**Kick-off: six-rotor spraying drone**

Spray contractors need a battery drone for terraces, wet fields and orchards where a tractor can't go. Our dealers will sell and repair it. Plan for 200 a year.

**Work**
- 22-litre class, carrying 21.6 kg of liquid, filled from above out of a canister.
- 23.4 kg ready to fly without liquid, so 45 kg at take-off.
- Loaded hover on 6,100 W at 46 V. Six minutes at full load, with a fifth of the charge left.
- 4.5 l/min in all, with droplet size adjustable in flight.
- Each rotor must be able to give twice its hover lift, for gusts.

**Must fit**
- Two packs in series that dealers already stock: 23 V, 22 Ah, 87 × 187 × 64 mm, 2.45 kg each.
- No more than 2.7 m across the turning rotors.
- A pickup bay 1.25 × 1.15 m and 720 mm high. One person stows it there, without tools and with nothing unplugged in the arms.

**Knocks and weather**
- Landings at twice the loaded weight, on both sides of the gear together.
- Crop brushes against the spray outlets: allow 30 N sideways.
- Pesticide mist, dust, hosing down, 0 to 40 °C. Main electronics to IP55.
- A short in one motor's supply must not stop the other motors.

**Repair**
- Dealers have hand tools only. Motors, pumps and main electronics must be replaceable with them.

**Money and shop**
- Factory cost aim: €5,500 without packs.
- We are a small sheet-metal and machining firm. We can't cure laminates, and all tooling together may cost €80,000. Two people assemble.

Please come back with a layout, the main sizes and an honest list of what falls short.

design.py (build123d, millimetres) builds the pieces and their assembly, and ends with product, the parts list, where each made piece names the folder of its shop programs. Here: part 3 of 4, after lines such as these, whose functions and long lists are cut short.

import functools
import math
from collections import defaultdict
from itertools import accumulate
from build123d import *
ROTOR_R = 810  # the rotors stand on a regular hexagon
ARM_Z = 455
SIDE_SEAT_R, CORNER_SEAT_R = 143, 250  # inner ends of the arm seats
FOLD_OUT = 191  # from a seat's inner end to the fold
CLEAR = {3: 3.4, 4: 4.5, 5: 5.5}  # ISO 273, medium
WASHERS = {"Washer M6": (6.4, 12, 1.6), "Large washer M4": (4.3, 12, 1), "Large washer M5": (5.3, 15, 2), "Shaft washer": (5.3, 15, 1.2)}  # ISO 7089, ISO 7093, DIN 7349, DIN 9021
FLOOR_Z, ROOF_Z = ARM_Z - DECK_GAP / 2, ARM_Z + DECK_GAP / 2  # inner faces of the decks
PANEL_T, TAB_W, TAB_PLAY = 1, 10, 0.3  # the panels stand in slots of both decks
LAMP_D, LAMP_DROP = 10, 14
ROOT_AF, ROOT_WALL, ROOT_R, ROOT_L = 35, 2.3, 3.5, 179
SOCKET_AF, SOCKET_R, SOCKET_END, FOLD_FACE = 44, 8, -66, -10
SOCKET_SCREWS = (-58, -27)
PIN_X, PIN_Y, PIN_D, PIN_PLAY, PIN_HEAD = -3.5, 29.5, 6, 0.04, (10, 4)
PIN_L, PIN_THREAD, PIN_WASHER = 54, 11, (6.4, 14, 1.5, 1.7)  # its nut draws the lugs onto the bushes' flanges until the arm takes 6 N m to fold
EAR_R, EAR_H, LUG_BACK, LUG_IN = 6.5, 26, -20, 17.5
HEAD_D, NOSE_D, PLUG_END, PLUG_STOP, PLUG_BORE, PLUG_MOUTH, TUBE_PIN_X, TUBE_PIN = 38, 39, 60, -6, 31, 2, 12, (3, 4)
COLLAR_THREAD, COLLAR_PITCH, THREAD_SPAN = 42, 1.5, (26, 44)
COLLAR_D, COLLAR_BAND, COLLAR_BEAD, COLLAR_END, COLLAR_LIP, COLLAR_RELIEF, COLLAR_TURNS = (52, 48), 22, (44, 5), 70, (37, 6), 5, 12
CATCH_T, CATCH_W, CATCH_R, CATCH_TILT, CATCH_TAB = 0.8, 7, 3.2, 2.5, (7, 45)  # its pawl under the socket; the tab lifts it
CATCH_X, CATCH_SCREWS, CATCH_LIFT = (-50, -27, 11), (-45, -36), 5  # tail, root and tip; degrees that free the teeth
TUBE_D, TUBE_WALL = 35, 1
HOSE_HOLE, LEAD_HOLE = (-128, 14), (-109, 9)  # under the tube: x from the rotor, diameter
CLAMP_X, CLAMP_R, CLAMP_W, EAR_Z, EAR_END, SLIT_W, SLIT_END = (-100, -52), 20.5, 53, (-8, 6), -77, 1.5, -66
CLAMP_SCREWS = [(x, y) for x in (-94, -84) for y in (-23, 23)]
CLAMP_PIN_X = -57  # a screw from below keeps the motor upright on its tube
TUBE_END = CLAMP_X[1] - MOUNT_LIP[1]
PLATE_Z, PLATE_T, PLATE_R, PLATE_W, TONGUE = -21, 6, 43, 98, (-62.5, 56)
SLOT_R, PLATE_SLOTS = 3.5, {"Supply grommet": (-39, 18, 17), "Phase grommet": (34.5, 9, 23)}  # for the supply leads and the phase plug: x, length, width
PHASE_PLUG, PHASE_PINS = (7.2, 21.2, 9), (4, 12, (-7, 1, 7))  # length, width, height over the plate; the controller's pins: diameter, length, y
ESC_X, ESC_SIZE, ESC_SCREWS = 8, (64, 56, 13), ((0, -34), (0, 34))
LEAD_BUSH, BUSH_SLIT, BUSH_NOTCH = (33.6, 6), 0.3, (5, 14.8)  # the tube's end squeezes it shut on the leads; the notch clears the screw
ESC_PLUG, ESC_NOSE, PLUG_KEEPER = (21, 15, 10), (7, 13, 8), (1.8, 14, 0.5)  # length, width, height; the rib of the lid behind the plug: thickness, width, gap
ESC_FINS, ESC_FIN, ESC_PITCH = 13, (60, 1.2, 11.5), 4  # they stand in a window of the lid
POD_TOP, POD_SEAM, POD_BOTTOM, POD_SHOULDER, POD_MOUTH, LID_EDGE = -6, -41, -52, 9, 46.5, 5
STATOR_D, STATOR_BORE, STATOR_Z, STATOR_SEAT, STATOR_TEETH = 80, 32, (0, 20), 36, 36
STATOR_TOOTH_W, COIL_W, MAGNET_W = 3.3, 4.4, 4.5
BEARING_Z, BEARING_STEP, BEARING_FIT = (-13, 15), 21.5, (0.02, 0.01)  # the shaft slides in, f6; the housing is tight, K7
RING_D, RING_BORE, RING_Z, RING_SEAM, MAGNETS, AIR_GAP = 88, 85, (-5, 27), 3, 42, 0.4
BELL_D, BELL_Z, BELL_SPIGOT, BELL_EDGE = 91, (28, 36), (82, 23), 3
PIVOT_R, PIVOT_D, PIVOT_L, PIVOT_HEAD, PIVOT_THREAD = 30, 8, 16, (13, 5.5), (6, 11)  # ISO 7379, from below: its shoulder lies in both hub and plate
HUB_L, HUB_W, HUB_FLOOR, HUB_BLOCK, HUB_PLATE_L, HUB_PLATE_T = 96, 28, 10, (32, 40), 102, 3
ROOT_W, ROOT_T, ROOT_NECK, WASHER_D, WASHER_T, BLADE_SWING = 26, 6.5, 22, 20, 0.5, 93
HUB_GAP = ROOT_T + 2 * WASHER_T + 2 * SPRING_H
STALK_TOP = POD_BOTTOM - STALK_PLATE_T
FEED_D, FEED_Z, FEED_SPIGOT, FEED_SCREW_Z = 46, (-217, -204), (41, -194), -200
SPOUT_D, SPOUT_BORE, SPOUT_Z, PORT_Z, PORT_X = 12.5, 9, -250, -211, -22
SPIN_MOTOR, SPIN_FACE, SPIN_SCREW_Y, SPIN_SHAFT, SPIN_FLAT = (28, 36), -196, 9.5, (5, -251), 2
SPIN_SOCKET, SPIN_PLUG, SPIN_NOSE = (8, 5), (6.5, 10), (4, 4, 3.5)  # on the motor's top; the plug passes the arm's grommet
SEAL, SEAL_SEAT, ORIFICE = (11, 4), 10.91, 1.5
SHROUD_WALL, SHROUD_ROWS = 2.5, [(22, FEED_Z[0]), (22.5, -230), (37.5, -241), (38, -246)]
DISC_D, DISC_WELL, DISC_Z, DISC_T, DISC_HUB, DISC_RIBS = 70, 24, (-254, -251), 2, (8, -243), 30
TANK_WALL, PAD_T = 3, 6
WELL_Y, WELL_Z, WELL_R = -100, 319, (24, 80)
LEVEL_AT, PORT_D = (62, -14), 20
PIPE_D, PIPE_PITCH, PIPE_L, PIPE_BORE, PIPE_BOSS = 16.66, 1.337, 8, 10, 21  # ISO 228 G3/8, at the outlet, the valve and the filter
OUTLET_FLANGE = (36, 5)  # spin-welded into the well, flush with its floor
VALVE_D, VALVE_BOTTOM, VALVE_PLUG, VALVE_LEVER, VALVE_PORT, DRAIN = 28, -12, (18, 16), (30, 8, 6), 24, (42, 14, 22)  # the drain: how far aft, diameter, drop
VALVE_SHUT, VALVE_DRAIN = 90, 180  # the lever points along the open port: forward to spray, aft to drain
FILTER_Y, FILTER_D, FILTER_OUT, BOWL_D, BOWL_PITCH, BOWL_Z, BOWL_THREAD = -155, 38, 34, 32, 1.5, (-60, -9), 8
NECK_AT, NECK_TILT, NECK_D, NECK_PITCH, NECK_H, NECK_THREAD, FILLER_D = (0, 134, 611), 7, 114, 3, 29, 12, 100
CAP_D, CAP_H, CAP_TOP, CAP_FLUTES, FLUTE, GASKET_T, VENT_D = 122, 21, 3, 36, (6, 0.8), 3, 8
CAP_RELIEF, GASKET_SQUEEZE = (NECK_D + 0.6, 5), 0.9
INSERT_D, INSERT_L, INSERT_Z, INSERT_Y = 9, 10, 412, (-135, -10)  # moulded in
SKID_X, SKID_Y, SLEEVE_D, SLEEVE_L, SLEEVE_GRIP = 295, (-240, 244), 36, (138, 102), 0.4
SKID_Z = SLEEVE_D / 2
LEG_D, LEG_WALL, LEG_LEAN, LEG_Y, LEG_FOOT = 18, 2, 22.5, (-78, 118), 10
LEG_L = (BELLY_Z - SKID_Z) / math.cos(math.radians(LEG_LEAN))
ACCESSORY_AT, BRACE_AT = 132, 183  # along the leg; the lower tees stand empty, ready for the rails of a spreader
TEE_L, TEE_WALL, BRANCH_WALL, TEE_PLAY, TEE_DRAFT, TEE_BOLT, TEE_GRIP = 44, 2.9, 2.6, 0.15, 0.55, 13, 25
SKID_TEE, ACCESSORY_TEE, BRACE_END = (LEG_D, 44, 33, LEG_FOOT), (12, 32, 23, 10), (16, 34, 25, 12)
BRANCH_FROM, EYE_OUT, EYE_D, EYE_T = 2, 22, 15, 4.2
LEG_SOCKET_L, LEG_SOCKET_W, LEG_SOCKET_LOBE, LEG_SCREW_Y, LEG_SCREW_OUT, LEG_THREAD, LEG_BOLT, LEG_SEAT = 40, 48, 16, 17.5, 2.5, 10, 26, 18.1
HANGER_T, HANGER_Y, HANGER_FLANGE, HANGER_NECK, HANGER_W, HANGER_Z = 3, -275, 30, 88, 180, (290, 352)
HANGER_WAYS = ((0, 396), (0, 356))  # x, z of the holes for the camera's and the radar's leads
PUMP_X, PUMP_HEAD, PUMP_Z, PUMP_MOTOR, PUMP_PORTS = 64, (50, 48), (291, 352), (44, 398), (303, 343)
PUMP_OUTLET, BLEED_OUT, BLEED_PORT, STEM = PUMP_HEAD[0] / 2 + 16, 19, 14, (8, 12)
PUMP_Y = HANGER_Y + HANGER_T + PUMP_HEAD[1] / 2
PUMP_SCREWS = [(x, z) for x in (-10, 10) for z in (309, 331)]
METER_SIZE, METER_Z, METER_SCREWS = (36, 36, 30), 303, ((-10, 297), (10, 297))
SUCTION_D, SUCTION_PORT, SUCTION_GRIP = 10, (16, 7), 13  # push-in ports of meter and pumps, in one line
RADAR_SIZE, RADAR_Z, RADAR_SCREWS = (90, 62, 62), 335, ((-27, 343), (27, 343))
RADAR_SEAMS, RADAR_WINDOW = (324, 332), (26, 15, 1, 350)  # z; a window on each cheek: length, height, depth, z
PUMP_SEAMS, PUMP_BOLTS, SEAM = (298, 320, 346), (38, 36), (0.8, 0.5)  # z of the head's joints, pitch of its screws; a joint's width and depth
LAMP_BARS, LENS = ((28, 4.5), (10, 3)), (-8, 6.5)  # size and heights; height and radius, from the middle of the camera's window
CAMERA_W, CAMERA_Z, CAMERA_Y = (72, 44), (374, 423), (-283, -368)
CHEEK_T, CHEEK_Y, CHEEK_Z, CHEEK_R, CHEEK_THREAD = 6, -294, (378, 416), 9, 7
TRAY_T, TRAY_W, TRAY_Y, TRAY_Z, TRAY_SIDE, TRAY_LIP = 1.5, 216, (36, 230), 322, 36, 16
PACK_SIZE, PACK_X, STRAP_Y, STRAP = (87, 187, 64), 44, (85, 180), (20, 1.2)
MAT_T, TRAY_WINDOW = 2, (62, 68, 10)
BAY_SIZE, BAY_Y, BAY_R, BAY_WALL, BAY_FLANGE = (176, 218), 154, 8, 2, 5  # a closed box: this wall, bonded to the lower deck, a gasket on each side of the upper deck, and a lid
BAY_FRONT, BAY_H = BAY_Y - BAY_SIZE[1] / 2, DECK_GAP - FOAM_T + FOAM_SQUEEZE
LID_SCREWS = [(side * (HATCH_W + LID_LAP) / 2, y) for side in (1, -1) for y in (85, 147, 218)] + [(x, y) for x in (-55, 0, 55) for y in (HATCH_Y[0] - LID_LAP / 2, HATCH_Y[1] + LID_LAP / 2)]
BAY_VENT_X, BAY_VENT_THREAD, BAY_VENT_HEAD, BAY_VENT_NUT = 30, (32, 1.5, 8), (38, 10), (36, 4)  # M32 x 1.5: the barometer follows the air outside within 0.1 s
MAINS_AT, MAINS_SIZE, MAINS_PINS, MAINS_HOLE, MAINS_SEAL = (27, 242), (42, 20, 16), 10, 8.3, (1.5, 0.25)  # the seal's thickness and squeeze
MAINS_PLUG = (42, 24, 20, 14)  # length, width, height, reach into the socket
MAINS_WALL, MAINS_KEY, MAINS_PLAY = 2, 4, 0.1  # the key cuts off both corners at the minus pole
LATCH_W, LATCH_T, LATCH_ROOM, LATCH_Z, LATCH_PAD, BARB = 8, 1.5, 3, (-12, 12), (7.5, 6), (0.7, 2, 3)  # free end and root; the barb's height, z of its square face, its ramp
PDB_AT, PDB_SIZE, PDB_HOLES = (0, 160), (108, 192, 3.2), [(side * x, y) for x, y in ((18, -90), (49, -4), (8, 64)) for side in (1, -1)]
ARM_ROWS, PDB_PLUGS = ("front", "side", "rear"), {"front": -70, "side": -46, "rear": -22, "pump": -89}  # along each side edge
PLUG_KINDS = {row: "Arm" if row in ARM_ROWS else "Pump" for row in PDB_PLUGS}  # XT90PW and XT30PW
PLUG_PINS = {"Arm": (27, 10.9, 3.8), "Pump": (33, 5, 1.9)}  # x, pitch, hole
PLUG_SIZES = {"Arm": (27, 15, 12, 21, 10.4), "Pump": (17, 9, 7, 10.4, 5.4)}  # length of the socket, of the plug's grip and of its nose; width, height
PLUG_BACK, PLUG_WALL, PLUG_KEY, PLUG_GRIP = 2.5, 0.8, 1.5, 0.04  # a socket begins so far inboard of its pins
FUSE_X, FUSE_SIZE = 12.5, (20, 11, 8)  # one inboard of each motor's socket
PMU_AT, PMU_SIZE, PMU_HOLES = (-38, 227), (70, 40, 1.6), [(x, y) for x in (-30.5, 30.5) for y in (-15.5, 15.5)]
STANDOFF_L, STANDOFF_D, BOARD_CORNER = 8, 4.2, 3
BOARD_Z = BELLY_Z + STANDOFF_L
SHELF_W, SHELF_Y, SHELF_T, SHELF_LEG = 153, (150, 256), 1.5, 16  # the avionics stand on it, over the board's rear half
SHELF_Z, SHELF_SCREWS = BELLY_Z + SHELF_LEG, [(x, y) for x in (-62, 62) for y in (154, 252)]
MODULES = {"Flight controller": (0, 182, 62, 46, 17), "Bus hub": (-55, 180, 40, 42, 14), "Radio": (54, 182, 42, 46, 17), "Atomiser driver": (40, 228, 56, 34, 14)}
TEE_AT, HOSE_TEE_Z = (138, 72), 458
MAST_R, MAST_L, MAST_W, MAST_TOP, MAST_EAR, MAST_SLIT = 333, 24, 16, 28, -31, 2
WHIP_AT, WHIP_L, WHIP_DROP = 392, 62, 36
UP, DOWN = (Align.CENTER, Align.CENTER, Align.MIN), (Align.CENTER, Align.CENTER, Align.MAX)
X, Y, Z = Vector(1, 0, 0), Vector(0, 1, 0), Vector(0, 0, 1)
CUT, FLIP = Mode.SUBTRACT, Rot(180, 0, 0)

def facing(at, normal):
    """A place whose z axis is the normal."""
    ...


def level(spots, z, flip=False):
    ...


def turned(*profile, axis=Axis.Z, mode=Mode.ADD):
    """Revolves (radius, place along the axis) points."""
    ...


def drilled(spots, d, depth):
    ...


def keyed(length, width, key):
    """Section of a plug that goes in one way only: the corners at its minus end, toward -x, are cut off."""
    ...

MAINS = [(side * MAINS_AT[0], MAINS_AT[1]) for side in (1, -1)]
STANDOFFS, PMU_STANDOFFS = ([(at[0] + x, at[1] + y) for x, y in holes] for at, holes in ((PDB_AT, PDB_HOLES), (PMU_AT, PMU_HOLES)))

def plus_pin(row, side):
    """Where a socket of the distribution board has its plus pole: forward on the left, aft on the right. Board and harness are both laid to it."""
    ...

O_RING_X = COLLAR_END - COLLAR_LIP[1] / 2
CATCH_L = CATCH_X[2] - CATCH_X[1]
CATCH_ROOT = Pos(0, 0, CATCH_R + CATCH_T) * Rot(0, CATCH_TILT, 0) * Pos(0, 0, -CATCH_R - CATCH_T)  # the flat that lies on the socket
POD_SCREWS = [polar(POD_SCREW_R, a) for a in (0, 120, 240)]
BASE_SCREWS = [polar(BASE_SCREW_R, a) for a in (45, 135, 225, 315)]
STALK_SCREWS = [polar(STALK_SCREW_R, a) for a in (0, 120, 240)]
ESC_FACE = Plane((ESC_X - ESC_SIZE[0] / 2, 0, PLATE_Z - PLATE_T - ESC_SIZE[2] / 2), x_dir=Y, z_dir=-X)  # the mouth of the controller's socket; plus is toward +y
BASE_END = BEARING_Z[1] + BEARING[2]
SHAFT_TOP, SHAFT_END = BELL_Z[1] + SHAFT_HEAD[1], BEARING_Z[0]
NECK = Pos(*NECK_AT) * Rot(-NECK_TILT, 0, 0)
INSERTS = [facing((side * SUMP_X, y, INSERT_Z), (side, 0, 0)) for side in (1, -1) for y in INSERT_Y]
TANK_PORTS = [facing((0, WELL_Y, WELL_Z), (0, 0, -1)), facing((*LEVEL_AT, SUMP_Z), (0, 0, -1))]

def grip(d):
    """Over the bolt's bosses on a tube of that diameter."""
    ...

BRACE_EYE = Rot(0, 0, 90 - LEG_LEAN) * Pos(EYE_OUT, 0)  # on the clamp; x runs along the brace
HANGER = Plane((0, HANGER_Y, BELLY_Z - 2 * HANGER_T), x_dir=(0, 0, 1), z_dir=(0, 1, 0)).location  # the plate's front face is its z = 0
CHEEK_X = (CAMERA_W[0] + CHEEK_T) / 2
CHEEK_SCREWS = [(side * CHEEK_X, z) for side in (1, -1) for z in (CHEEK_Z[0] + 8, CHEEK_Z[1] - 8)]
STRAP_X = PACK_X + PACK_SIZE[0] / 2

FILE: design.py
def make_push_in_elbow():
    """M5 stud, 6 mm tube."""
    with BuildPart() as elbow:
        turned((0, -4), (2.1, -4), (2.5, -3.6), (2.5, 0), (4.4, 0), (4.4, 4), (6.4, 4.1), (6.4, 13), (0, 13))
        with Locations(Pos(0, 0, 13) * Rot(0, 90, 0)):
            Sphere(6.39)
            Cylinder(6.3, 18.5, align=UP)
            Cylinder(5, 21, align=UP)
        drilled([Pos(0, 0, 14)], 2.5, 15)
        drilled([Location()], ORIFICE, 4)
        drilled([facing((21, 0, 13), X)], 2.6, 22)
        drilled([facing((21, 0, 13), X)], 6.2, 17)
    return elbow.part


# ======== Bought units
def make_stator():
    high, r = STATOR_Z[1] - STATOR_Z[0], STATOR_D / 2
    with BuildPart() as stator:
        Cylinder(25, high, align=UP)
        with Locations((0, 0, high / 2)):
            with PolarLocations(r - 8, STATOR_TEETH):
                Box(16, STATOR_TOOTH_W, high)  # teeth
            with PolarLocations(r - 8, STATOR_TEETH):
                Box(11, COIL_W, high + 8)  # coils
        Cylinder(r, 3 * high, mode=Mode.INTERSECT)
        drilled([Pos(0, 0, high)], STATOR_BORE, high)
    return stator.part


def make_magnet_ring():
    with BuildPart() as ring:
        with Locations((0, 0, sum(STATOR_Z) / 2)), PolarLocations(STATOR_D / 2 + AIR_GAP + 1.25, MAGNETS):
            Box(2.5, MAGNET_W, STATOR_Z[1] - STATOR_Z[0])
        turned((RING_BORE / 2, RING_Z[0]), (RING_D / 2, RING_Z[0]), (RING_D / 2, RING_Z[1]), (RING_BORE / 2, RING_Z[1]))
        turned((RING_D / 2, RING_SEAM - 0.8), (RING_D / 2, RING_SEAM + 0.8), (RING_D / 2 - 0.6, RING_SEAM), mode=CUT)
    return ring.part


def make_speed_controller():
    """It hangs under z = 0; the phase pins rise from a step at its outer end."""
    with BuildPart() as unit:
        with BuildSketch():
            with Locations((ESC_X, 0)):
                RectangleRounded(*ESC_SIZE[:2], 3)
        extrude(amount=-ESC_SIZE[2])
        with BuildSketch():
            SlotCenterToCenter(2 * ESC_SCREWS[1][1], 10, rotation=90)
        extrude(amount=-2)
        with Locations((ESC_X, 0, -ESC_SIZE[2])), GridLocations(0, ESC_PITCH, 1, ESC_FINS):
            Box(*ESC_FIN, align=DOWN)
        with Locations((ESC_X + ESC_SIZE[0] / 2, 0)):
            Box(24, ESC_SIZE[1], 2, align=DOWN, mode=CUT)
        with Locations(*[(PLATE_SLOTS["Phase grommet"][0], y, -2) for y in PHASE_PINS[2]]):
            Cylinder(PHASE_PINS[0] / 2, PHASE_PINS[1], align=UP)
        drilled(ESC_SCREWS, CLEAR[3], 2)
        extrude(Pos(0, 0, PLATE_T - PLATE_Z) * (ESC_FACE * keyed(*ESC_NOSE[1:], PLUG_KEY)), -ESC_NOSE[0] - 0.3, mode=CUT)
    return unit.part


def plug_nose(reach, length, width, key=PLUG_KEY):
    """It points down from z = 0."""
    extrude(keyed(length + PLUG_GRIP, width + PLUG_GRIP, key), -reach)


def make_controller_plug():
    """Right-angled: the leads leave by its side."""
    with BuildPart() as plug:
        extrude(keyed(*ESC_PLUG[1:], PLUG_KEY), ESC_PLUG[0])
        plug_nose(*ESC_NOSE)
    return plug.part


def make_phase_plug():
    """It stands on the controller, in the grommet of a plate whose top is z = 0. Its middle pole is off centre, so that it fits one way only."""
    (length, width, high), (d, reach, poles), foot = PHASE_PLUG, PHASE_PINS, -PLATE_T - 2
    with BuildPart() as plug:
        for by, low, top in ((0, foot, high), (0.9, 1, 3)):
            with BuildSketch(Plane.XY.offset(low)):
                RectangleRounded(length + 2 * by, width + 2 * by, 2.6 + by)
            extrude(amount=top - low)
        drilled([Pos(0, y, foot) * FLIP for y in poles], d - PLUG_GRIP, reach + 0.3)
    return plug.part


def make_atomiser_plug():
    with BuildPart() as plug:
        Cylinder(SPIN_PLUG[0] / 2, SPIN_PLUG[1], align=UP)
        chamfer(plug.edges().group_by(Axis.Z)[-1], 1)
        plug_nose(*SPIN_NOSE, key=1)
    return plug.part


def make_atomiser_motor():
    with BuildPart() as case:
        Cylinder(SPIN_MOTOR[0] / 2, SPIN_MOTOR[1], align=UP)
        chamfer(case.edges().filter_by(GeomType.CIRCLE), 0.8)
        with Locations((0, 0, SPIN_MOTOR[1])):
            Cylinder(SPIN_SOCKET[0] / 2, SPIN_SOCKET[1], align=UP)
        extrude(Pos(0, 0, SPIN_MOTOR[1] + SPIN_SOCKET[1]) * keyed(*SPIN_NOSE[1:], 1), -SPIN_NOSE[0] - 0.3, mode=CUT)
        turned((0, 0), (2.52, 0), (2.52, 9), (7.3, 9), (7.3, 29), (2.52, 29), (2.52, 33.2), (0, 33.2), mode=CUT)
        drilled([facing((0, y, 0), (0, 0, -1)) for y in (-SPIN_SCREW_Y, SPIN_SCREW_Y)], 3, 8)
    return case.part


def make_atomiser_rotor():
    r, end = SPIN_SHAFT[0] / 2, SPIN_SHAFT[1] - SPIN_FACE
    with BuildPart() as rotor:
        turned((0, end), (r - 0.3, end), (r, end + 0.3), (r, 9.05), (7, 9.05), (7, 28.95), (r, 28.95), (r, 33), (0, 33))
        with Locations((SPIN_FLAT + 1, 0, end)):
            Box(2, 6, 9, align=UP, mode=CUT)
        drilled([facing((0, 0, end), (0, 0, -1))], 3, 7)
    return rotor.part


def seams(plan, heights):
    """Grooves where the shells of a housing meet."""
    with BuildSketch() as rim:
        add(offset(plan, SEAM[1], mode=Mode.PRIVATE))
        add(offset(plan, -SEAM[1], mode=Mode.PRIVATE), mode=CUT)
    with BuildPart() as grooves:
        for z in heights:
            extrude(Pos(0, 0, z) * rim.sketch, SEAM[0] / 2, both=True)
    return grooves.part


PUMP_HOLES = [((x, side * PUMP_HEAD[1] / 2, z), (0, side, 0)) for side in (1, -1) for x, z in PUMP_SCREWS]


def make_pump_body():
    """The outlet is on +x, over the drain plug; the inlet on -x."""
    half, r = PUMP_HEAD[0] / 2, PUMP_MOTOR[0] / 2
    with BuildPart() as pump:
        with BuildSketch() as plan:
            RectangleRounded(*PUMP_HEAD, 7)
        extrude(Pos(0, 0, PUMP_Z[0]) * plan.sketch, PUMP_Z[1] - PUMP_Z[0])
        add(seams(plan.sketch, PUMP_SEAMS), mode=CUT)
        with Locations((0, 0, PUMP_Z[1])), GridLocations(*PUMP_BOLTS, 2, 2):
            Cone(2.7, 2, 2, align=UP)
        turned((0, PUMP_Z[1]), (r - 1, PUMP_Z[1]), (r - 1, PUMP_MOTOR[1] - 9), (r, PUMP_MOTOR[1] - 9), (r, PUMP_MOTOR[1] - 2), (r - 2, PUMP_MOTOR[1]), (0, PUMP_MOTOR[1]))
        for side, z, d, length in ((1, PUMP_PORTS[1], 14, PUMP_OUTLET - half), (1, PUMP_PORTS[0], 12, 14), (-1, METER_Z, *SUCTION_PORT)):
            with Locations(facing((side * half, 0, z), (side, 0, 0))):
                Cylinder(d / 2, length, align=UP)
        drilled([facing(*hole) for hole in PUMP_HOLES], 3, 8)
        drilled([facing((PUMP_OUTLET, 0, PUMP_PORTS[1]), X)], *STEM)
        drilled([facing((-half - SUCTION_PORT[1], 0, METER_Z), -X)], SUCTION_D, SUCTION_GRIP)
        turned((0, 315), (4.02, 315), (4.02, 322), (13, 322), (13, 336), (4.02, 336), (4.02, 358), (12.4, 358), (12.4, 386), (0, 386), mode=CUT)
        drilled([facing((0, 0, PUMP_Z[0]), -Z)], 2.5, 25)  # weep hole
    return pump.part


def make_pump_rotor():
    with BuildPart() as rotor:
        turned((0, 315.05), (4, 315.05), (4, 358.05), (12, 358.05), (12, 385.9), (0, 385.9))
        with Locations((1.5, 0, 329)):
            Cylinder(10, 10)  # the eccentric that works the diaphragms
    return rotor.part


def make_bleed_valve():
    """Its stem plugs into the pump along -x; the hose leaves by one side port, the other is plugged; air leaves at the top."""
    with BuildPart() as valve:
        turned((0, -BLEED_OUT - STEM[1]), (STEM[0] / 2 + 0.02, -BLEED_OUT - STEM[1]), (STEM[0] / 2 + 0.02, -BLEED_OUT), (5.5, -BLEED_OUT), (5.5, 0), (0, 0), axis=Axis.X)
        turned((0, -8), (6.5, -8), (6.5, 30), (4, 33), (4, 38), (5.5, 40), (5.5, 54), (2, 56), (2, 66), (0, 66))
        Cylinder(6, 2 * BLEED_PORT, rotation=(90, 0, 0))
    return valve.part


METER_PORT_X = METER_SIZE[0] / 2 + SUCTION_PORT[1]
SUCTION_L = PUMP_X - PUMP_HEAD[0] / 2 - SUCTION_PORT[1] - METER_PORT_X + 2 * SUCTION_GRIP


def make_flow_meter():
    """Its back lies on y = 0; one inlet from the tank, and an outlet in line with each pump's inlet."""
    with BuildPart() as meter:
        with Locations((0, METER_SIZE[1] / 2, METER_Z)):
            Box(*METER_SIZE)
            fillet(meter.edges().filter_by(Axis.Y), 4)
        with Locations((0, PUMP_HEAD[1] / 2, METER_Z)):
            Cylinder(SUCTION_PORT[0] / 2, 2 * METER_PORT_X, rotation=(0, 90, 0))
        with Locations(facing((0, METER_SIZE[1], METER_Z), Y)):
            Cylinder(9, 12, align=UP)
        drilled([facing((side * METER_PORT_X, PUMP_HEAD[1] / 2, METER_Z), X * side) for side in (1, -1)], SUCTION_D, SUCTION_GRIP)
        drilled([facing((x, 0, z), (0, -1, 0)) for x, z in METER_SCREWS], 3, 8)
    return meter.part


def make_radar():
    """Its back lies on y = 0."""
    with BuildPart() as radar:
        with BuildSketch() as plan:
            Rectangle(*RADAR_SIZE[:2], align=(Align.CENTER, Align.MAX))
            fillet(plan.vertices().group_by(Axis.Y)[0], 26)
        extrude(Pos(0, 0, RADAR_Z - RADAR_SIZE[2] / 2) * plan.sketch, RADAR_SIZE[2])
        fillet([e for e in radar.edges().filter_by(Plane.XY) if e.center().Y < -0.1], 7)
        add(seams(plan.sketch, RADAR_SEAMS), mode=CUT)
        for side in (1, -1):
            with BuildSketch(Plane.YZ.offset(side * RADAR_SIZE[0] / 2)):
                with Locations((-RADAR_WINDOW[0] / 2 - 9, RADAR_WINDOW[3])):
                    RectangleRounded(*RADAR_WINDOW[:2], 2)
            extrude(amount=RADAR_WINDOW[2], both=True, mode=CUT)
        drilled([facing((x, 0, z), Y) for x, z in RADAR_SCREWS], 3, 8)
    return radar.part


CAMERA_HOLES = [((side * CAMERA_W[0] / 2, CHEEK_Y, z), (side, 0, 0)) for side in (1, -1) for z in CHEEK_Z]


def make_camera():
    high, middle, neck = CAMERA_Z[1] - CAMERA_Z[0], sum(CAMERA_Z) / 2, CHEEK_Y - CHEEK_R - 2
    with BuildPart() as camera:
        for y, wide, drop, corner in ((CAMERA_Y[0], CAMERA_W[0], 0, 2), (neck, CAMERA_W[0], 0, 2), (neck - 20, CAMERA_W[0] - 2, 0, 10), (CAMERA_Y[1], CAMERA_W[1], 4, 9)):
            with BuildSketch(Plane.XZ.offset(-y)):
                with Locations((0, middle - drop / 2)):
                    RectangleRounded(wide, high - drop, corner)
        loft(ruled=True)
        with BuildSketch(Plane.XZ.offset(-CAMERA_Y[1])):
            with Locations((0, middle - 2)):
                RectangleRounded(CAMERA_W[1] - 10, high - 18, 4)
        extrude(amount=-2, mode=CUT)  # the window of lens and lamp
        with Locations(facing((0, CAMERA_Y[1] + 2, middle - 2 + LENS[0]), -Y)):
            Cone(LENS[1], LENS[1] - 1.5, 3, align=UP)
        with BuildSketch(Plane.XZ.offset(-CAMERA_Y[1] - 2)):
            with Locations(*[(0, middle - 2 + z) for z in LAMP_BARS[1]]):
                SlotOverall(*LAMP_BARS[0])
        extrude(amount=1.5)
        drilled([facing(*hole) for hole in CAMERA_HOLES], 3, 7)
    return camera.part


def make_module(length, width, high, fins=0):
    with BuildPart() as case:
        with BuildSketch():
            RectangleRounded(length, width, 3)
        extrude(amount=high)
        chamfer(case.faces().sort_by(Axis.Z)[-1].edges(), 1)
        if fins:
            with Locations((0, 0, high)), GridLocations(4, 0, fins, 1):
                Box(2, width - 14, 3, align=DOWN, mode=CUT)
    return case.part


def make_board_socket(length, _, nose, width, high):
    """Right-angled. Its mouth is z = 0, and it lies on the board with its side."""
    with BuildPart() as socket:
        extrude(keyed(width, high, PLUG_KEY + PLUG_WALL / 2), -length)
        extrude(keyed(width - 2 * PLUG_WALL, high - 2 * PLUG_WALL, PLUG_KEY), -nose - 0.3, mode=CUT)
    return socket.part


def make_motor_fuse():
    """It stands on its two end caps."""
    with BuildPart() as fuse:
        Box(*FUSE_SIZE, align=UP)
        Box(FUSE_SIZE[0] - 8, FUSE_SIZE[1], 0.3, align=UP, mode=CUT)
    return fuse.part


def make_board_plug(_, length, nose, width, high):
    with BuildPart() as plug:
        extrude(keyed(width, high, PLUG_KEY + PLUG_WALL / 2), length)
        plug_nose(nose, width - 2 * PLUG_WALL, high - 2 * PLUG_WALL)
    return plug.part


MAINS_ROOM = [size - 2 * MAINS_WALL for size in MAINS_SIZE[:2]]


def make_battery_socket():
    """It hangs under the board, whose underside is z = 0, and reaches out through the deck. The plug's latch catches in its forward wall."""
    mouth = -MAINS_SIZE[2]
    with BuildPart() as socket:
        with BuildSketch():
            RectangleRounded(*MAINS_SIZE[:2], 2.3)
        extrude(amount=mouth)
        chamfer(socket.faces().sort_by(Axis.Z)[0].edges(), 0.6)
        extrude(Pos(0, 0, mouth) * keyed(*MAINS_ROOM, MAINS_KEY), MAINS_PLUG[3] + 0.5, mode=CUT)
        with Locations((0, -MAINS_ROOM[1] / 2, mouth + BARB[1] - MAINS_PLAY)):
            Box(LATCH_W + 1, BARB[0] + MAINS_PLAY, BARB[2] + 1, align=(Align.CENTER, Align.MAX, Align.MIN), mode=CUT)
        with GridLocations(2 * MAINS_PINS, 0, 2, 1):
            Cylinder(MAINS_HOLE / 2 - 0.15, PDB_SIZE[2] + 1, align=UP)
    return socket.part

def make_battery_plug():
    """Its leads leave toward +y. A thumb on the pad frees the latch, which hangs from the nose's tip."""
    length, width = (size - 2 * MAINS_PLAY for size in MAINS_ROOM)
    face, (free, root) = -width / 2, LATCH_Z
    with BuildPart() as plug:
        with BuildSketch():
            RectangleRounded(*MAINS_PLUG[:2], 4)
        extrude(amount=-MAINS_PLUG[2])
        extrude(keyed(length, width, MAINS_KEY), MAINS_PLUG[3])
        with Locations((0, face + LATCH_T + LATCH_ROOM, root)):
            Box(LATCH_W + 1, MAINS_PLUG[1], root - free + 1, align=(Align.CENTER, Align.MAX, Align.MAX), mode=CUT)
        with BuildSketch(Plane.YZ):
            Polygon((face + LATCH_T, root), (face, root), (face, BARB[1] + BARB[2]), (face - BARB[0], BARB[1] + 0.5), (face - BARB[0], BARB[1]), (face, BARB[1]),
                    (face, free + LATCH_PAD[1]), (face - LATCH_PAD[0], free + LATCH_PAD[1]), (face - LATCH_PAD[0], free), (face + LATCH_T, free), align=None)
        extrude(amount=LATCH_W / 2, both=True)
    return plug.part


def make_bay_vent():
    """A membrane under a cap with windows round its side; its shoulder seals on z = 0."""
    (d, _, length), (head, high) = BAY_VENT_THREAD, BAY_VENT_HEAD
    with BuildPart() as vent:
        turned((d / 2 - 3, -length), (d / 2, -length), (d / 2, 0), (head / 2, 0), (head / 2, high - 1.5), (head / 2 - 1.5, high), (0, high), (0, high - 2), (d / 2 - 3, high - 2))
        with Locations((0, 0, high / 2)), PolarLocations(d / 2, 6):
            Box(10, 9, 3, mode=CUT)
    return vent.part


def make_battery():
    with BuildPart() as pack:
        Box(*PACK_SIZE, align=UP)
        fillet(pack.edges().filter_by(Axis.Y), 4)
    return pack.part


def make_battery_strap():
    """A loop round both packs and the tray's floor, whose underside is z = 0."""
    high = PACK_SIZE[2] + MAT_T + TRAY_T
    with BuildPart() as strap:
        with BuildSketch(Plane.XZ):
            with Locations((0, high / 2)):
                RectangleRounded(2 * (STRAP_X + STRAP[1]), high + 2 * STRAP[1], 2 + STRAP[1])
                RectangleRounded(2 * STRAP_X, high, 2, mode=CUT)
        extrude(amount=STRAP[0] / 2, both=True)
    return strap.part


def make_satellite_antenna():
    with BuildPart() as antenna:
        turned((0, -8), (4, -8), (4, 0), (8, 0), (8, 11), (17.5, 15), (16.5, 55), (0, 55))
        fillet(antenna.faces().sort_by(Axis.Z)[-1].edges(), 3)
    return antenna.part


WHIP_KNUCKLE = (21, 0, 4)


def make_whip_antenna():
    """On a clip round the leg."""
    with BuildPart() as whip:
        Cylinder(LEG_D / 2 + 2.5, 16)
        with Locations((WHIP_KNUCKLE[0] - 6, 0, 2)):
            Box(12, 10, 10)
        with Locations(WHIP_KNUCKLE):
            Cylinder(6, 12, rotation=(90, 0, 0))
        with Locations(Pos(*WHIP_KNUCKLE) * Rot(0, 90 + LEG_LEAN + WHIP_DROP, 0)):
            Cone(3.6, 2.6, WHIP_L, align=UP)
        Cylinder(LEG_D / 2, 16, mode=CUT)
    return whip.part


def make_status_lamp():
    with BuildPart() as lamp:
        r, behind = LAMP_D / 2, -PANEL_T - 0.15
        turned((0, 3), (4, 2.6), (6.5, 1), (6.5, 0), (r, 0), (r, behind), (r + 0.7, behind), (r - 0.5, -4), (r - 0.5, -12), (0, -12))
    return lamp.part


def make_hose_tee():
    """A bulkhead tee: its stud goes down through the deck, whose upper face is z = 0."""
    high = HOSE_TEE_Z - FLOOR_Z
    with BuildPart() as fitting:
        turned((0, -17), (6, -17), (6, 0), (8.5, 0), (8.5, 5), (5.5, 5), (5.5, high), (0, high))
        with Locations((0, 0, high)):
            Cylinder(6.4, 30, rotation=(90, 0, 0))
            Cylinder(2, 30, rotation=(90, 0, 0), mode=CUT)
        drilled([Pos(0, 0, high)], 3.9, high + 17)
    return fitting.part


CHECK_VALVE_L = 42


def make_check_valve():
    with BuildPart() as valve:
        turned((2, 0), (5, 0), (5, 3), (7, 3), (7, 15), (5.5, 17), (5.5, 25), (7, 27), (7, 39), (5, 39), (5, CHECK_VALVE_L), (2, CHECK_VALVE_L))
    return valve.part


VALVE_AT, FILTER_AT = Pos(0, WELL_Y, METER_Z), Pos(0, FILTER_Y, METER_Z)
VALVE_TOP, FILTER_IN = WELL_Z - OUTLET_FLANGE[1] - METER_Z, WELL_Y - VALVE_PORT - FILTER_Y


def make_tank_outlet():
    """z points out of the tank."""
    spigot, flange, t = PORT_D / 2 - 0.05, OUTLET_FLANGE[0] / 2, OUTLET_FLANGE[1]
    with BuildPart() as outlet:
        turned((PIPE_D / 2, -TANK_WALL), (spigot, -TANK_WALL), (spigot, 0), (flange, 0), (flange - 2, t), (PIPE_D / 2, t))
    return outlet.part


def make_tank_valve():
    """Three ways: the tank above, the filter forward, the drain aft. A lug beside the lever ends its travel."""
    r, (plug, high), (aft, spout, drop), stem = VALVE_D / 2, VALVE_PLUG, DRAIN, VALVE_LEVER[1] / 2 + 0.03
    with BuildPart() as valve:
        turned((0, VALVE_BOTTOM - 4), (r, VALVE_BOTTOM - 4), (r, VALVE_TOP), (PIPE_D / 2, VALVE_TOP), (PIPE_D / 2, VALVE_TOP + PIPE_L), (0, VALVE_TOP + PIPE_L))
        with Locations((-stem, 0, VALVE_BOTTOM)):
            Box(VALVE_D, VALVE_D, 4, align=(Align.MIN, Align.CENTER, Align.MAX), mode=CUT)
        for way, d, length in ((-Y, PIPE_BOSS, VALVE_PORT), (Y, spout - 1, aft)):
            with Locations(facing((0, 0, 0), way)):
                Cylinder(d / 2, length, align=UP)
        with Locations((0, aft, spout / 2 + 1)):
            Cylinder(spout / 2, spout / 2 + 1 + drop, align=DOWN)
        Cylinder(plug / 2 + 0.03, high + 0.1, mode=CUT)
        Cylinder(stem, -VALVE_BOTTOM, align=DOWN, mode=CUT)
        drilled([Pos(0, 0, VALVE_TOP + PIPE_L)], PIPE_BORE, VALVE_TOP + PIPE_L)
        drilled([facing((0, -VALVE_PORT, 0), -Y)], PIPE_D, PIPE_L + 1)
        drilled([facing((0, -VALVE_PORT, 0), -Y)], PIPE_BORE - 1, VALVE_PORT + aft)
        drilled([Pos(0, aft, -drop) * FLIP], PIPE_BORE, drop + PIPE_BORE / 2)
    return valve.part


def make_valve_plug():
    """Its passage turns from the top to the side that the lever points to."""
    (d, high), (reach, wide, thick) = VALVE_PLUG, VALVE_LEVER
    with BuildPart() as plug:
        Cylinder(d / 2, high)
        Cylinder(wide / 2, 1 - VALVE_BOTTOM, align=DOWN)
        with BuildSketch(Plane.XY.offset(VALVE_BOTTOM - 0.2)):
            with Locations((0, (wide / 2 - reach) / 2)):
                SlotOverall(reach + wide / 2, wide, rotation=90)
        extrude(amount=-thick)
        drilled([Pos(0, 0, high / 2)], PIPE_BORE, (high + PIPE_BORE) / 2)
        drilled([facing((0, -d / 2, 0), -Y)], PIPE_BORE - 1, d / 2)
    return plug.part


def make_filter_head():
    """The liquid comes from +y, goes down the middle into the screen, and rises outside it to a push-in port for the hose."""
    seat, riser = BOWL_Z[1], -10.5
    with BuildPart() as head:
        turned((0, seat), (BOWL_D / 2, seat), (BOWL_D / 2, seat - BOWL_THREAD), (FILTER_D / 2, seat - BOWL_THREAD), (FILTER_D / 2, VALVE_TOP - 1), (FILTER_D / 2 - 2, VALVE_TOP + 1), (0, VALVE_TOP + 1))
        for way, d, length in ((Y, PIPE_D + 1, FILTER_IN), (Y, PIPE_D, FILTER_IN + PIPE_L), (-Y, PIPE_D + 1, FILTER_OUT)):
            with Locations(facing((0, 0, 0), way)):
                Cylinder(d / 2, length, align=UP)
        drilled([facing((0, FILTER_IN + PIPE_L, 0), Y)], PIPE_BORE - 1, FILTER_IN + PIPE_L)
        drilled([Pos(0, 0, seat) * FLIP], PIPE_BORE, PIPE_BORE / 2 - seat)
        drilled([Pos(0, riser, seat) * FLIP], PIPE_BORE - 2, PIPE_BORE / 2 - seat)
        drilled([facing((0, -FILTER_OUT, 0), -Y)], PIPE_BORE - 3, FILTER_OUT + riser)
    return head.part


def make_filter_bowl():
    (bottom, top), r, screen = BOWL_Z, BOWL_D / 2, PIPE_BORE / 2
    with BuildPart() as bowl:
        turned((0, bottom), (r - 4, bottom), (r, bottom + 4), (r, top), (r - 2.5, top), (r - 2.5, bottom + 5), (r - 5, bottom + 2.5), (screen + 1.4, bottom + 2.5),
               (screen + 1.4, top), (screen, top), (screen, bottom + 2.5), (0, bottom + 2.5))
        with Locations(*[(0, 0, bottom + z) for z in (14, 26, 38)]):
            Box(2 * screen + 4, 7, 9, mode=CUT)
        with Locations((0, 0, bottom + 5)), PolarLocations(r, 8):  # ribs for the fingers
            Box(2, 2, 22, align=UP)
    return bowl.part


PORT_BORE = 15  # of the level switch's grommet
PORT_STEM = [(PORT_BORE / 2 + 0.3, -9), (PORT_BORE / 2 + 1, -7.2), (PORT_BORE / 2 + 0.3, -7.2), (PORT_BORE / 2 + 0.3, 0)]  # squeezes the rubber, and hooks behind it


def make_level_switch():
    with BuildPart() as switch:
        turned((0, -32), (6.5, -32), (6.5, -16), (3, -16), (3, -11), *PORT_STEM, (11, 0), (11, 3), (5, 4), (5, 10), (0, 10))
    return switch.part


def make_cap_vent():
    with BuildPart() as vent:
        turned((0, 3), (6, 3), (8, 0), (VENT_D / 2, 0), (VENT_D / 2, -CAP_TOP), (VENT_D / 2 + 0.8, -CAP_TOP), (VENT_D / 2 - 0.5, -7), (0, -7))
    return vent.part


def make_tank_insert():
    with BuildPart() as insert:
        Cylinder(INSERT_D / 2, INSERT_L, align=DOWN)
        drilled([Pos(0, 0, 0)], 5, INSERT_L - 1)
    return insert.part


# ======== Putting it together
# Screws that go into tapped metal, those on the motor shafts above all, are set in thread-locking compound; the joins leave it out
places, bodies = defaultdict(list), defaultdict(list)
joins, joints, limbs, stops, drives, cables = [], [], [], [], [], []


def xyz(vector):
    return [round(v, 4) for v in vector]


class Group:
    """What is built aside and then fitted as one. Spots and ways are in the group's own coordinates."""

    def __init__(self, name, at=Location(), body="frame"):
        self.name, self.at, self.body, self.steps = name, at, body, []

    def point(self, *p):
        return xyz((self.at * Pos(*p)).position)

    def way(self, direction):
        return xyz(Plane(self.at).from_local_coords(Vector(direction)) - self.at.position)

    def copy(self, piece, spot, body=None):
        places[piece].append(self.at * spot)
        bodies[body or self.body].append(name := f"{piece}-{len(places[piece])}")
        return name

    def put(self, piece, *spots, way=None, travel=45, body=None, join=None, **words):
        """Copies of a piece, each from its own +z unless a way is given. join: the copy that holds them, and how."""
        names, steps = [self.copy(piece, spot, body) for spot in spots], defaultdict(list)
        for name, spot in zip(names, spots):
            steps[tuple(self.way(Plane(spot).z_dir if way is None else way))].append(name)
            if join:
                joins.append([name, *join])
        self.steps += [{"put": same, "from": list(way), "travel": travel, **words} for way, same in steps.items()]
        return names[0] if len(names) == 1 else names

    def steer(self, piece, spot, *moves, join=None):
        """A copy that comes by several straight moves, given from its place outward."""
        self.steps.append({"put": [name := self.copy(piece, spot)], "path": [self.way(move) for move in moves]})
        if join:
            joins.append([name, *join])

    def unit(self, spot, fixed, moving, body, way=Z, travel=60):
        """The two parts of a bought unit, in one step."""
        names = [self.copy(fixed, spot), self.copy(moving, spot, body)]
        self.steps.append({"put": names, "from": self.way(way), "travel": travel})
        return names

    def bolt(self, screw, nut, grip, *spots):
        self.put(screw, *spots)
        self.put(nut, *[spot * Pos(0, 0, -grip) * FLIP for spot in spots], travel=8)

    def fit(self, group, way, travel):
        self.steps += [{"group": group.name, "steps": group.steps}, {"put": ["@" + group.name], "from": self.way(way), "travel": travel}]


def hinge(name, on, group, at, axis=Z, **words):
    joints.append({"name": name, "type": "hinge", "on": on, "moves": name, "at": group.point(*at), "axis": group.way(axis), **words})


def arm_root(name, azimuth, seat):
    root = Group(f"{name} root", Pos(0, 0, ARM_Z) * Rot(0, 0, azimuth) * Pos(seat, 0))
    block = root.put("Arm seat", Location())
    tube = root.put("Root tube", Location(), way=X, join=(block, "glue"))
    if name == "rear left":
        mast = Pos(MAST_R - seat, 0)
        root.put("Antenna clamp", mast, way=X, travel=120, join=(tube, "clamp"))
        root.put("Screw M4x16", mast * facing((0, MAST_W / 2, MAST_EAR + 5), Y))
        root.put("Satellite antenna", mast * Pos(0, 0, MAST_TOP))
    root.put("Fold socket", Pos(FOLD_OUT, 0), way=X, travel=60, join=(tube, "glue"))
    root.put("Tube liner", facing((ROOT_L, 0, 0), X), travel=15, join=(tube, "glue"))
    root.put("Screw M4x6", *[facing((FOLD_OUT + x, side * SOCKET_AF / 2, 0), Y * side) for side in (1, -1) for x in SOCKET_SCREWS])
    return root


def motor(name, at, arm):
    rotor, unit = f"{name} rotor", Group(f"{name} motor", at[0], arm)
    base = unit.put("Motor base", Location())
    rings = [unit.unit(Pos(0, 0, z), "Bearing outer ring", "Bearing inner ring", rotor, way, 20) for z, way in zip(BEARING_Z, (-Z, Z))]
    stator = unit.put("Stator", Pos(0, 0, STATOR_Z[0]), join=(base, "glue"))
    unit.put("Wave washer", Pos(0, 0, BASE_END), travel=10, body=rotor)
    bell = Group(f"{name} bell", at[1], rotor)
    cap = bell.put("Motor bell", Location())
    shaft = bell.put("Motor shaft", Location(), travel=60, join=(cap, "press"))
    ring = bell.put("Magnet ring", Location(), way=-Z, join=(cap, "glue"))
    unit.fit(bell, Z, 50)
    unit.put("Shaft washer", Pos(0, 0, SHAFT_END) * FLIP, body=rotor)
    unit.put("Screw M5x10", Pos(0, 0, SHAFT_END - WASHERS["Shaft washer"][2]) * FLIP, body=rotor)
    joins.extend([outer, base, "press"] for outer, _ in rings)
    joins.append([rings[0][1], shaft, "glue"])  # a retaining compound holds the lower ring, which takes the lift; the upper one slides under the wave washer
    hinge(rotor, arm, unit, (0, 0, 0))
    drives.append({"joint": rotor, "by": [stator, ring], "rated": 3.9, "peak": 6.9, "speed": 26400})  # 0.087 N m an ampere; 45 A, 80 A
    return unit


def propeller(name, at, spin):
    rotor = f"{name} rotor"
    prop = Group(f"{name} propeller", at * Pos(0, 0, BELL_Z[1]), rotor)
    hub = prop.put("Propeller hub", Location())
    pivots = [Rot(0, 0, turn) * Pos(PIVOT_R, 0, HUB_FLOOR) for turn in (0, 180)]
    tops = [pivot * Pos(0, 0, HUB_GAP + HUB_PLATE_T) for pivot in pivots]
    prop.put("Pivot screw", *[top * FLIP for top in tops])
    prop.put("Blade washer", *pivots)
    blades = [prop.put("Anticlockwise blade" if spin > 0 else "Clockwise blade", pivot * Pos(0, 0, WASHER_T + ROOT_T / 2), body=f"{name} blade {k + 1}") for k, pivot in enumerate(pivots)]
    washers = prop.put("Blade washer", *[pivot * Pos(0, 0, WASHER_T + ROOT_T) for pivot in pivots])
    for seat in (Pos(0, 0, 2 * WASHER_T + ROOT_T), Pos(0, 0, HUB_GAP) * FLIP):
        prop.put("Disc spring", *[pivot * seat for pivot in pivots], way=Z)
    prop.put("Hub plate", Pos(0, 0, HUB_FLOOR + HUB_GAP))
    prop.put("Washer M6", *tops)
    prop.put("Lock nut M6", *[top * Pos(0, 0, WASHERS["Washer M6"][2]) for top in tops])
    for k, pivot in enumerate(pivots):
        joint = f"{name} blade {k + 1}"
        hinge(joint, rotor, prop, pivot.position, range=[-BLADE_SWING, BLADE_SWING], holds_by=[washers[k], blades[k]])
        stops.extend({"joint": joint, "at": end, "between": [blades[k], hub]} for end in (-BLADE_SWING, BLADE_SWING))
    return prop


def atomiser(name, lid):
    """Hangs the stalk and its head under the pod's lid."""
    disc, head = f"{name} disc", Group(f"{name} atomiser", lid.at, lid.body)
    lid.put("Stalk plate", Pos(0, 0, STALK_TOP), way=-Z)
    lid.put("Atomiser stalk", Location(), way=-Z)
    lid.put("Tapping screw 2.9x13", *level(STALK_SCREWS, POD_BOTTOM))
    feed = head.put("Feed body", Location())
    head.put("Shaft seal", Pos(0, 0, SPIN_FACE - SEAL[1]), join=(feed, "press"))
    head.put("Push-in elbow", Plane((PORT_X, 0, PORT_Z), x_dir=Z, z_dir=-X).location)
    parts = head.unit(Pos(0, 0, SPIN_FACE), "Atomiser motor", "Atomiser rotor", disc)
    head.put("Atomiser plug", Pos(0, 0, SPIN_FACE + SPIN_MOTOR[1] + SPIN_SOCKET[1]), travel=10, join=(parts[0], "press"))
    head.put("Atomiser shroud", Location(), way=-Z)
    head.put("Screw M3x30", *level([(0, -SPIN_SCREW_Y), (0, SPIN_SCREW_Y)], FEED_Z[0] - SHROUD_WALL, True))
    head.put("Spray disc", Location(), way=-Z, body=disc)
    head.put("Screw M3x8", Pos(0, 0, DISC_Z[0]) * FLIP, body=disc)
    lid.fit(head, -Z, 50)
    lid.put("Screw M3x6", *[facing((0, side * FEED_D / 2, FEED_SCREW_Z), Y * side) for side in (1, -1)])
    hinge(disc, lid.body, head, (0, 0, SPIN_FACE))
    drives.append({"joint": disc, "by": parts, "rated": 0.04, "peak": 0.1, "speed": 72000})


def outer_arm(name, azimuth, seat, blades, spin, sprays, _):
    body, line = f"{name} arm", Pos(0, 0, ARM_Z) * Rot(0, 0, azimuth)
    arm, fold = Group(body, line * Pos(ROTOR_R, 0), body), Pos(seat + FOLD_OUT - ROTOR_R, 0)
    turn = Rot(0, 0, blades - azimuth)
    plug = arm.put("Fold plug", fold)
    arm.put("Hinge bush", *[fold * Pos(PIN_X, PIN_Y) * side * Pos(0, 0, EAR_H / 2) for side in (Location(), FLIP)], travel=10, join=(plug, "press"))
    tube = arm.put("Side arm tube" if seat == SIDE_SEAT_R else "Corner arm tube", fold * Pos(PLUG_STOP, 0), way=X, travel=70, join=(plug, "glue"))
    arm.put("Spring pin", fold * facing((TUBE_PIN_X, TUBE_D / 2 - TUBE_WALL, 0), Y), join=(plug, "press"))
    collar = Group(f"{name} collar", arm.at * fold, f"{name} collar")
    collar.put("Lock collar", Location())
    collar.put("Collar ring", facing((O_RING_X, 0, 0), X), travel=10)
    arm.fit(collar, X, 440)
    arm.put("Lead bush", Plane.YZ.offset(TUBE_END - LEAD_BUSH[1]).location, travel=10, join=(tube, "press"))
    arm.put("Motor mount", Location(), way=X, travel=55, join=(tube, "clamp"))
    if sprays:
        for piece, (x, _) in (("Hose grommet", HOSE_HOLE), ("Lead grommet", LEAD_HOLE)):
            arm.put(piece, Pos(x, 0), way=-Z, travel=10)
    arm.put("Screw M4x12", Pos(CLAMP_PIN_X, 0, PLATE_Z - PLATE_T) * FLIP)
    for piece, (x, *_) in PLATE_SLOTS.items():
        arm.put(piece, Pos(x, 0, PLATE_Z), way=-Z, travel=10)
    arm.steer("Lead guard", Location(), X * 8, Z * 45)
    arm.put("Screw M3x12", *level(CLAMP_SCREWS, EAR_Z[1]))
    hinge(body, "frame", arm, (fold * Pos(PIN_X, PIN_Y)).position)
    joints.append({"name": f"{name} collar", "type": "screw", "on": body, "moves": f"{name} collar", "at": arm.point(*fold.position), "axis": arm.way(X),
                   "pitch": COLLAR_PITCH, "range": [0, 360 * COLLAR_TURNS], "comes_out": True})
    phase = arm.put("Phase plug", Pos(PLATE_SLOTS["Phase grommet"][0], 0, PLATE_Z), travel=15)  # it is on the stator's leads, and enters its slot as the motor comes down
    arm.fit(motor(name, (arm.at, arm.at * turn), body), Z, 20)
    arm.put("Countersunk screw M4x12", *level(BASE_SCREWS, PLATE_Z - PLATE_T, True))
    controller = arm.put("Speed controller", Pos(0, 0, PLATE_Z - PLATE_T), way=-Z, join=(phase, "press"))
    arm.steer("Controller plug", ESC_FACE.location, X * (-ESC_NOSE[0] - 0.5), Z * -30, join=(controller, "press"))
    arm.put("Screw M3x6", *level(ESC_SCREWS, PLATE_Z - PLATE_T - 2, True))
    arm.put("Pod shell" if sprays else "Front pod shell", Location(), travel=90)
    lid = Group(f"{name} lid", arm.at, body)
    lid.put("Pod lid" if sprays else "Front pod lid", Location())
    if sprays:
        atomiser(name, lid)
    arm.fit(lid, -Z, 30)
    arm.put("Tapping screw 3.5x45" if sprays else "Tapping screw 3.5x38", *level(POD_SCREWS, STALK_TOP if sprays else POD_BOTTOM, True))
    return arm, arm.at * fold, propeller(name, arm.at * turn, spin)


def pin_and_catch(drone, name, fold):
    under, catch = fold * Pos(PIN_X, PIN_Y, -SOCKET_AF / 2) * FLIP, fold * Pos(0, 0, -SOCKET_AF / 2) * FLIP
    drone.put("Hinge pin", fold * Pos(PIN_X, PIN_Y, SOCKET_AF / 2), travel=PIN_L + 5)
    drone.put("Hinge washer", under, travel=15)
    drone.put("Lock nut M6", under * Pos(0, 0, PIN_WASHER[3]), travel=15)
    root, tab = catch * Pos(CATCH_X[1], 0) * CATCH_ROOT.inverse(), CATCH_TAB[0] + CATCH_R
    limbs.append({"name": f"{name} catch", "of": drone.put("Collar catch", root, way=-Z, travel=15), "box": [[0, -CATCH_W, -CATCH_T], [CATCH_L + tab, CATCH_W, tab]],
                  "at": xyz((root * Pos(0, 0, CATCH_T / 2)).position), "axis": xyz(-Plane(root).y_dir), "range": [0, CATCH_LIFT]})
    drone.put("Screw M3x5", *[catch * Pos(x, 0, CATCH_T) for x in CATCH_SCREWS], travel=15)


def tee_spot(origin, main, toward):
    return Plane(origin, x_dir=main, z_dir=main.cross(toward)).location


def cross_bolt(group, spot, d=LEG_D):
    group.bolt("Screw M3x25" if grip(d) < 20 else "Screw M3x30", "Lock nut M3", grip(d), spot * Pos(0, 0, grip(d) / 2))


def leg_frame(side):
    """z runs up the legs from the skid, x outward, y to the tail on the left and to the nose on the right."""
    return Pos(side * SKID_X, 0, SKID_Z) * Rot(0, 0, 90 - 90 * side) * Rot(0, -LEG_LEAN, 0)


def ladder(side):
    """One side of the landing gear, and the places of its eyes for the braces."""
    label = "left" if side > 0 else "right"
    gear, aft = Group(f"{label} gear", leg_frame(side)), Y * side
    accessory_tees = [tee_spot(aft * y + Z * ACCESSORY_AT, Z, aft * way) for y, way in zip(LEG_Y, (1, -1))]
    clamps = [tee_spot(aft * y + Z * BRACE_AT, Z, -X) for y in LEG_Y]
    skid_tees = [tee_spot(aft * y, aft, Z) for y in LEG_Y]
    skid = Group(f"{label} skid", gear.at)
    tube = skid.put("Skid", Plane((0, 0, 0), x_dir=X, z_dir=aft).location)
    for k, (way, sleeve_piece) in enumerate(((-aft, "Front sleeve"), (aft, "Rear sleeve"))):
        skid.put("Skid tee", skid_tees[k], way=way, travel=190)
        cross_bolt(skid, skid_tees[k] * Pos(-TEE_BOLT, 0))
        end = facing(aft * SKID_Y[k], way)
        skid.put(sleeve_piece, end * Pos(0, 0, -SLEEVE_L[k]), travel=145, join=(tube, "press"))
        skid.put("Skid cap", end, join=(tube, "press"))
    gear.fit(skid, -Z, 45)
    for k, y in enumerate(LEG_Y):
        leg, foot = Group(f"{label} leg {k + 1}", gear.at), Pos(aft * y)
        tube = leg.put("Leg", foot)
        for piece, spot in (("Brace clamp", clamps[k]), ("Accessory tee", accessory_tees[k])):
            leg.put(piece, spot, way=-Z, travel=210)
            cross_bolt(leg, spot * Pos(-TEE_BOLT, 0))
        if side > 0 and k == 0:
            leg.put("Whip antenna", foot * Pos(0, 0, WHIP_AT), travel=120, join=(tube, "clamp"))
        leg.put("Leg socket", foot * Pos(0, 0, LEG_L), travel=50)
        leg.bolt("Screw M3x30", "Lock nut M3", TEE_GRIP, foot * facing((TEE_GRIP / 2, 0, LEG_L - LEG_BOLT), X))
        gear.fit(leg, Z, 45)
    for k in range(2):
        cross_bolt(gear, accessory_tees[k] * Pos(0, ACCESSORY_TEE[2]), ACCESSORY_TEE[0])
        cross_bolt(gear, skid_tees[k] * Pos(0, SKID_TEE[2]))
    return gear, [gear.at * spot * BRACE_EYE for spot in clamps]


def landing_gear():
    gear, (left, left_eyes), (right, right_eyes) = Group("landing gear"), ladder(1), ladder(-1)
    gear.fit(left, X, 40)
    for k, eyes in enumerate(zip(left_eyes, right_eyes)):
        brace = Group(f"brace {k + 1}")
        brace.put("Brace", Plane((0, eyes[0].position.Y, eyes[0].position.Z), x_dir=Y, z_dir=-X).location)
        for spot in eyes:
            brace.put("Brace end", spot, way=-Plane(spot).x_dir, travel=25)
            cross_bolt(brace, spot * Pos(BRACE_END[2], 0), BRACE_END[0])
        gear.fit(brace, -X, 25)
    gear.fit(right, -X, 25)
    gear.bolt("Screw M3x14", "Lock nut M3", 2 * EYE_T, *[spot * Pos(0, 0, EYE_T) for spot in left_eyes + right_eyes])
    return gear


def nose():
    unit, back = Group("nose equipment"), HANGER_Y + HANGER_T
    behind = lambda spots: [facing((x, back, z), Y) for x, z in spots]
    before = lambda spots: [facing((x, HANGER_Y, z), -Y) for x, z in spots]
    unit.put("Pump bracket", HANGER)
    unit.put("Bracket grommet", *behind(HANGER_WAYS[:1]), travel=10)
    unit.put("Camera cheek", *[Plane((side * CHEEK_X + CHEEK_T / 2, HANGER_Y, sum(CHEEK_Z) / 2), x_dir=-Y, z_dir=-X).location for side in (1, -1)], way=-Y)
    unit.put("Screw M3x8", *behind(CHEEK_SCREWS))
    unit.put("Camera", Location(), way=-Y)
    unit.put("Screw M3x12", *[facing(at, way) * Pos(0, 0, CHEEK_T) for at, way in CAMERA_HOLES])
    unit.put("Radar", Pos(0, HANGER_Y), way=-Y)
    unit.put("Screw M3x8", *behind(RADAR_SCREWS))
    meter = unit.put("Flow meter", Pos(0, back), way=Y)
    unit.put("Screw M3x8", *before(METER_SCREWS))
    for side, name in ((1, "left pump"), (-1, "right pump")):
        spot = Pos(side * PUMP_X, PUMP_Y) * Rot(0, 0, 90 - 90 * side)
        tube = unit.put("Suction tube", facing((side * (METER_PORT_X - SUCTION_GRIP), PUMP_Y, METER_Z), X * side), travel=20, join=(meter, "press"))
        parts = unit.unit(spot, "Pump body", "Pump rotor", name, X * side)
        joins.append([tube, parts[0], "press"])  # the ports' push-in collets hold the tube and the valve
        unit.put("Bleed valve", spot * Pos(PUMP_OUTLET + BLEED_OUT, 0, PUMP_PORTS[1]), way=X * side, travel=20, join=(parts[0], "press"))
        unit.put("Screw M3x8", *before([(side * PUMP_X + x, z) for x, z in PUMP_SCREWS]))
        hinge(name, "frame", unit, (side * PUMP_X, PUMP_Y, PUMP_Z[1]))
        drives.append({"joint": name, "by": parts, "rated": 0.2, "peak": 0.4, "speed": 18000})
    return unit


def tank():
    unit = Group("tank")
    shell = unit.put("Tank", Location())
    unit.put("Tank insert", *INSERTS, join=(shell, "press"))
    grommet = unit.put("Tank grommet", TANK_PORTS[1], travel=10)
    unit.put("Level switch", TANK_PORTS[1] * Pos(0, 0, 2), join=(grommet, "press"))
    unit.put("Tank outlet", TANK_PORTS[0], travel=10, join=(shell, "weld"))
    tap = Group("valve and filter")
    valve = tap.unit(VALVE_AT, "Tank valve", "Valve plug", "tank valve")
    tap.unit(FILTER_AT, "Filter head", "Filter bowl", "filter bowl", -Y, 20)
    unit.fit(tap, -Z, 20)
    hinge("tank valve", "frame", tap, VALVE_AT.position, range=[0, VALVE_DRAIN], holds_by=valve)
    stops.extend({"joint": "tank valve", "at": end, "between": valve[::-1]} for end in (0, VALVE_DRAIN))
    joints.append({"name": "filter bowl", "type": "screw", "on": "frame", "moves": "filter bowl", "at": xyz(FILTER_AT.position), "axis": xyz(-Z),
                   "pitch": BOWL_PITCH, "range": [0, 360 * BOWL_THREAD / BOWL_PITCH], "comes_out": True})
    unit.put("Filler neck", NECK, travel=10, join=(shell, "weld"))
    lid = Group("filler cap", NECK * Pos(0, 0, NECK_H + GASKET_T - GASKET_SQUEEZE), "cap")
    cap = lid.put("Filler cap", Location())
    lid.put("Cap gasket", Pos(0, 0, -GASKET_T), way=-Z, join=(cap, "press"))  # it is sprung in behind the thread
    lid.put("Cap vent", Pos(0, 0, CAP_TOP), travel=10)
    unit.fit(lid, lid.way(Z), 30)
    joints.append({"name": "cap", "type": "screw", "on": "frame", "moves": "cap", "at": lid.point(0, 0, 0), "axis": lid.way(Z),
                   "pitch": NECK_PITCH, "range": [0, 360 * (CAP_H - CAP_TOP) / NECK_PITCH], "comes_out": True})
    return unit


VALVE_RUN = ((138, -190, 318), (138, -20, 368))  # the hose's straight under the frame


def valve_spot(side):
    a, b = (Vector(side * x, y, z) for x, y, z in VALVE_RUN)
    return facing(a + (b - a).normalized() * 18, b - a)


def socket_mouth(row, side):
    """On the distribution board; z points out of the socket, and x from its minus pole to its plus pole."""
    (x, *_), (length, *_, high) = PLUG_PINS[PLUG_KINDS[row]], PLUG_SIZES[PLUG_KINDS[row]]
    toward_plus = Y * (plus_pin(row, side)[1] - PDB_PLUGS[row])
    return Plane((side * (x - PLUG_BACK + length), PDB_PLUGS[row], PDB_SIZE[2] + high / 2), x_dir=toward_plus, z_dir=X * side).location

def avionics_bay(drone, deck):
    """The room of the boards and the avionics; it gives back its sockets by row and side."""
    box, vent = Group("bay wall", Pos(0, 0, FLOOR_Z)), facing((BAY_VENT_X, BAY_FRONT, BAY_H / 2), -Y)
    wall = box.put("Bay wall", Location(), join=(deck, "glue"))  # with elastic polyurethane sealant, under its flange
    box.put("Lid insert", *level(LID_SCREWS, BAY_H), travel=10, join=(wall, "press"))  # set with heat
    box.put("Bay vent", vent, travel=15)
    box.put("Vent nut", vent * Pos(0, 0, -BAY_WALL) * FLIP, travel=20)
    drone.fit(box, Z, 60)
    pdb = Group("distribution board", Pos(*PDB_AT, BOARD_Z))
    board = pdb.put("Distribution board", Location())
    sockets = {(row, side): pdb.put(f"{kind} socket", socket_mouth(row, side), way=Z, join=(board, "solder")) for side in (1, -1) for row, kind in PLUG_KINDS.items()}
    pdb.put("Motor fuse", *[Pos(side * FUSE_X, PDB_PLUGS[row], PDB_SIZE[2]) for side in (1, -1) for row in ARM_ROWS], join=(board, "solder"))
    pdb.put("Battery socket", *[Pos(x - PDB_AT[0], y - PDB_AT[1]) for x, y in MAINS], way=-Z, travel=10, join=(board, "solder"))
    drone.fit(pdb, Z, 70)
    drone.put("Screw M3x8", *level(STANDOFFS, BOARD_Z + PDB_SIZE[2]))
    rack = Group("avionics")
    shelf = rack.put("Avionics shelf", Pos(0, 0, SHELF_Z))
    rack.put("Standoff", *level(PMU_STANDOFFS, SHELF_Z), way=-Z, join=(shelf, "press"))
    rack.put("Power module", Pos(*PMU_AT, SHELF_Z + STANDOFF_L))
    rack.put("Screw M3x6", *level(PMU_STANDOFFS, SHELF_Z + STANDOFF_L + PMU_SIZE[2]))
    for piece, (x, y, *_) in MODULES.items():
        rack.put(piece, Pos(x, y, SHELF_Z + SHELF_T), join=(shelf, "glue"))
    drone.fit(rack, Z, 45)
    drone.put("Screw M3x6", *level(SHELF_SCREWS, SHELF_Z + SHELF_T))
    return sockets
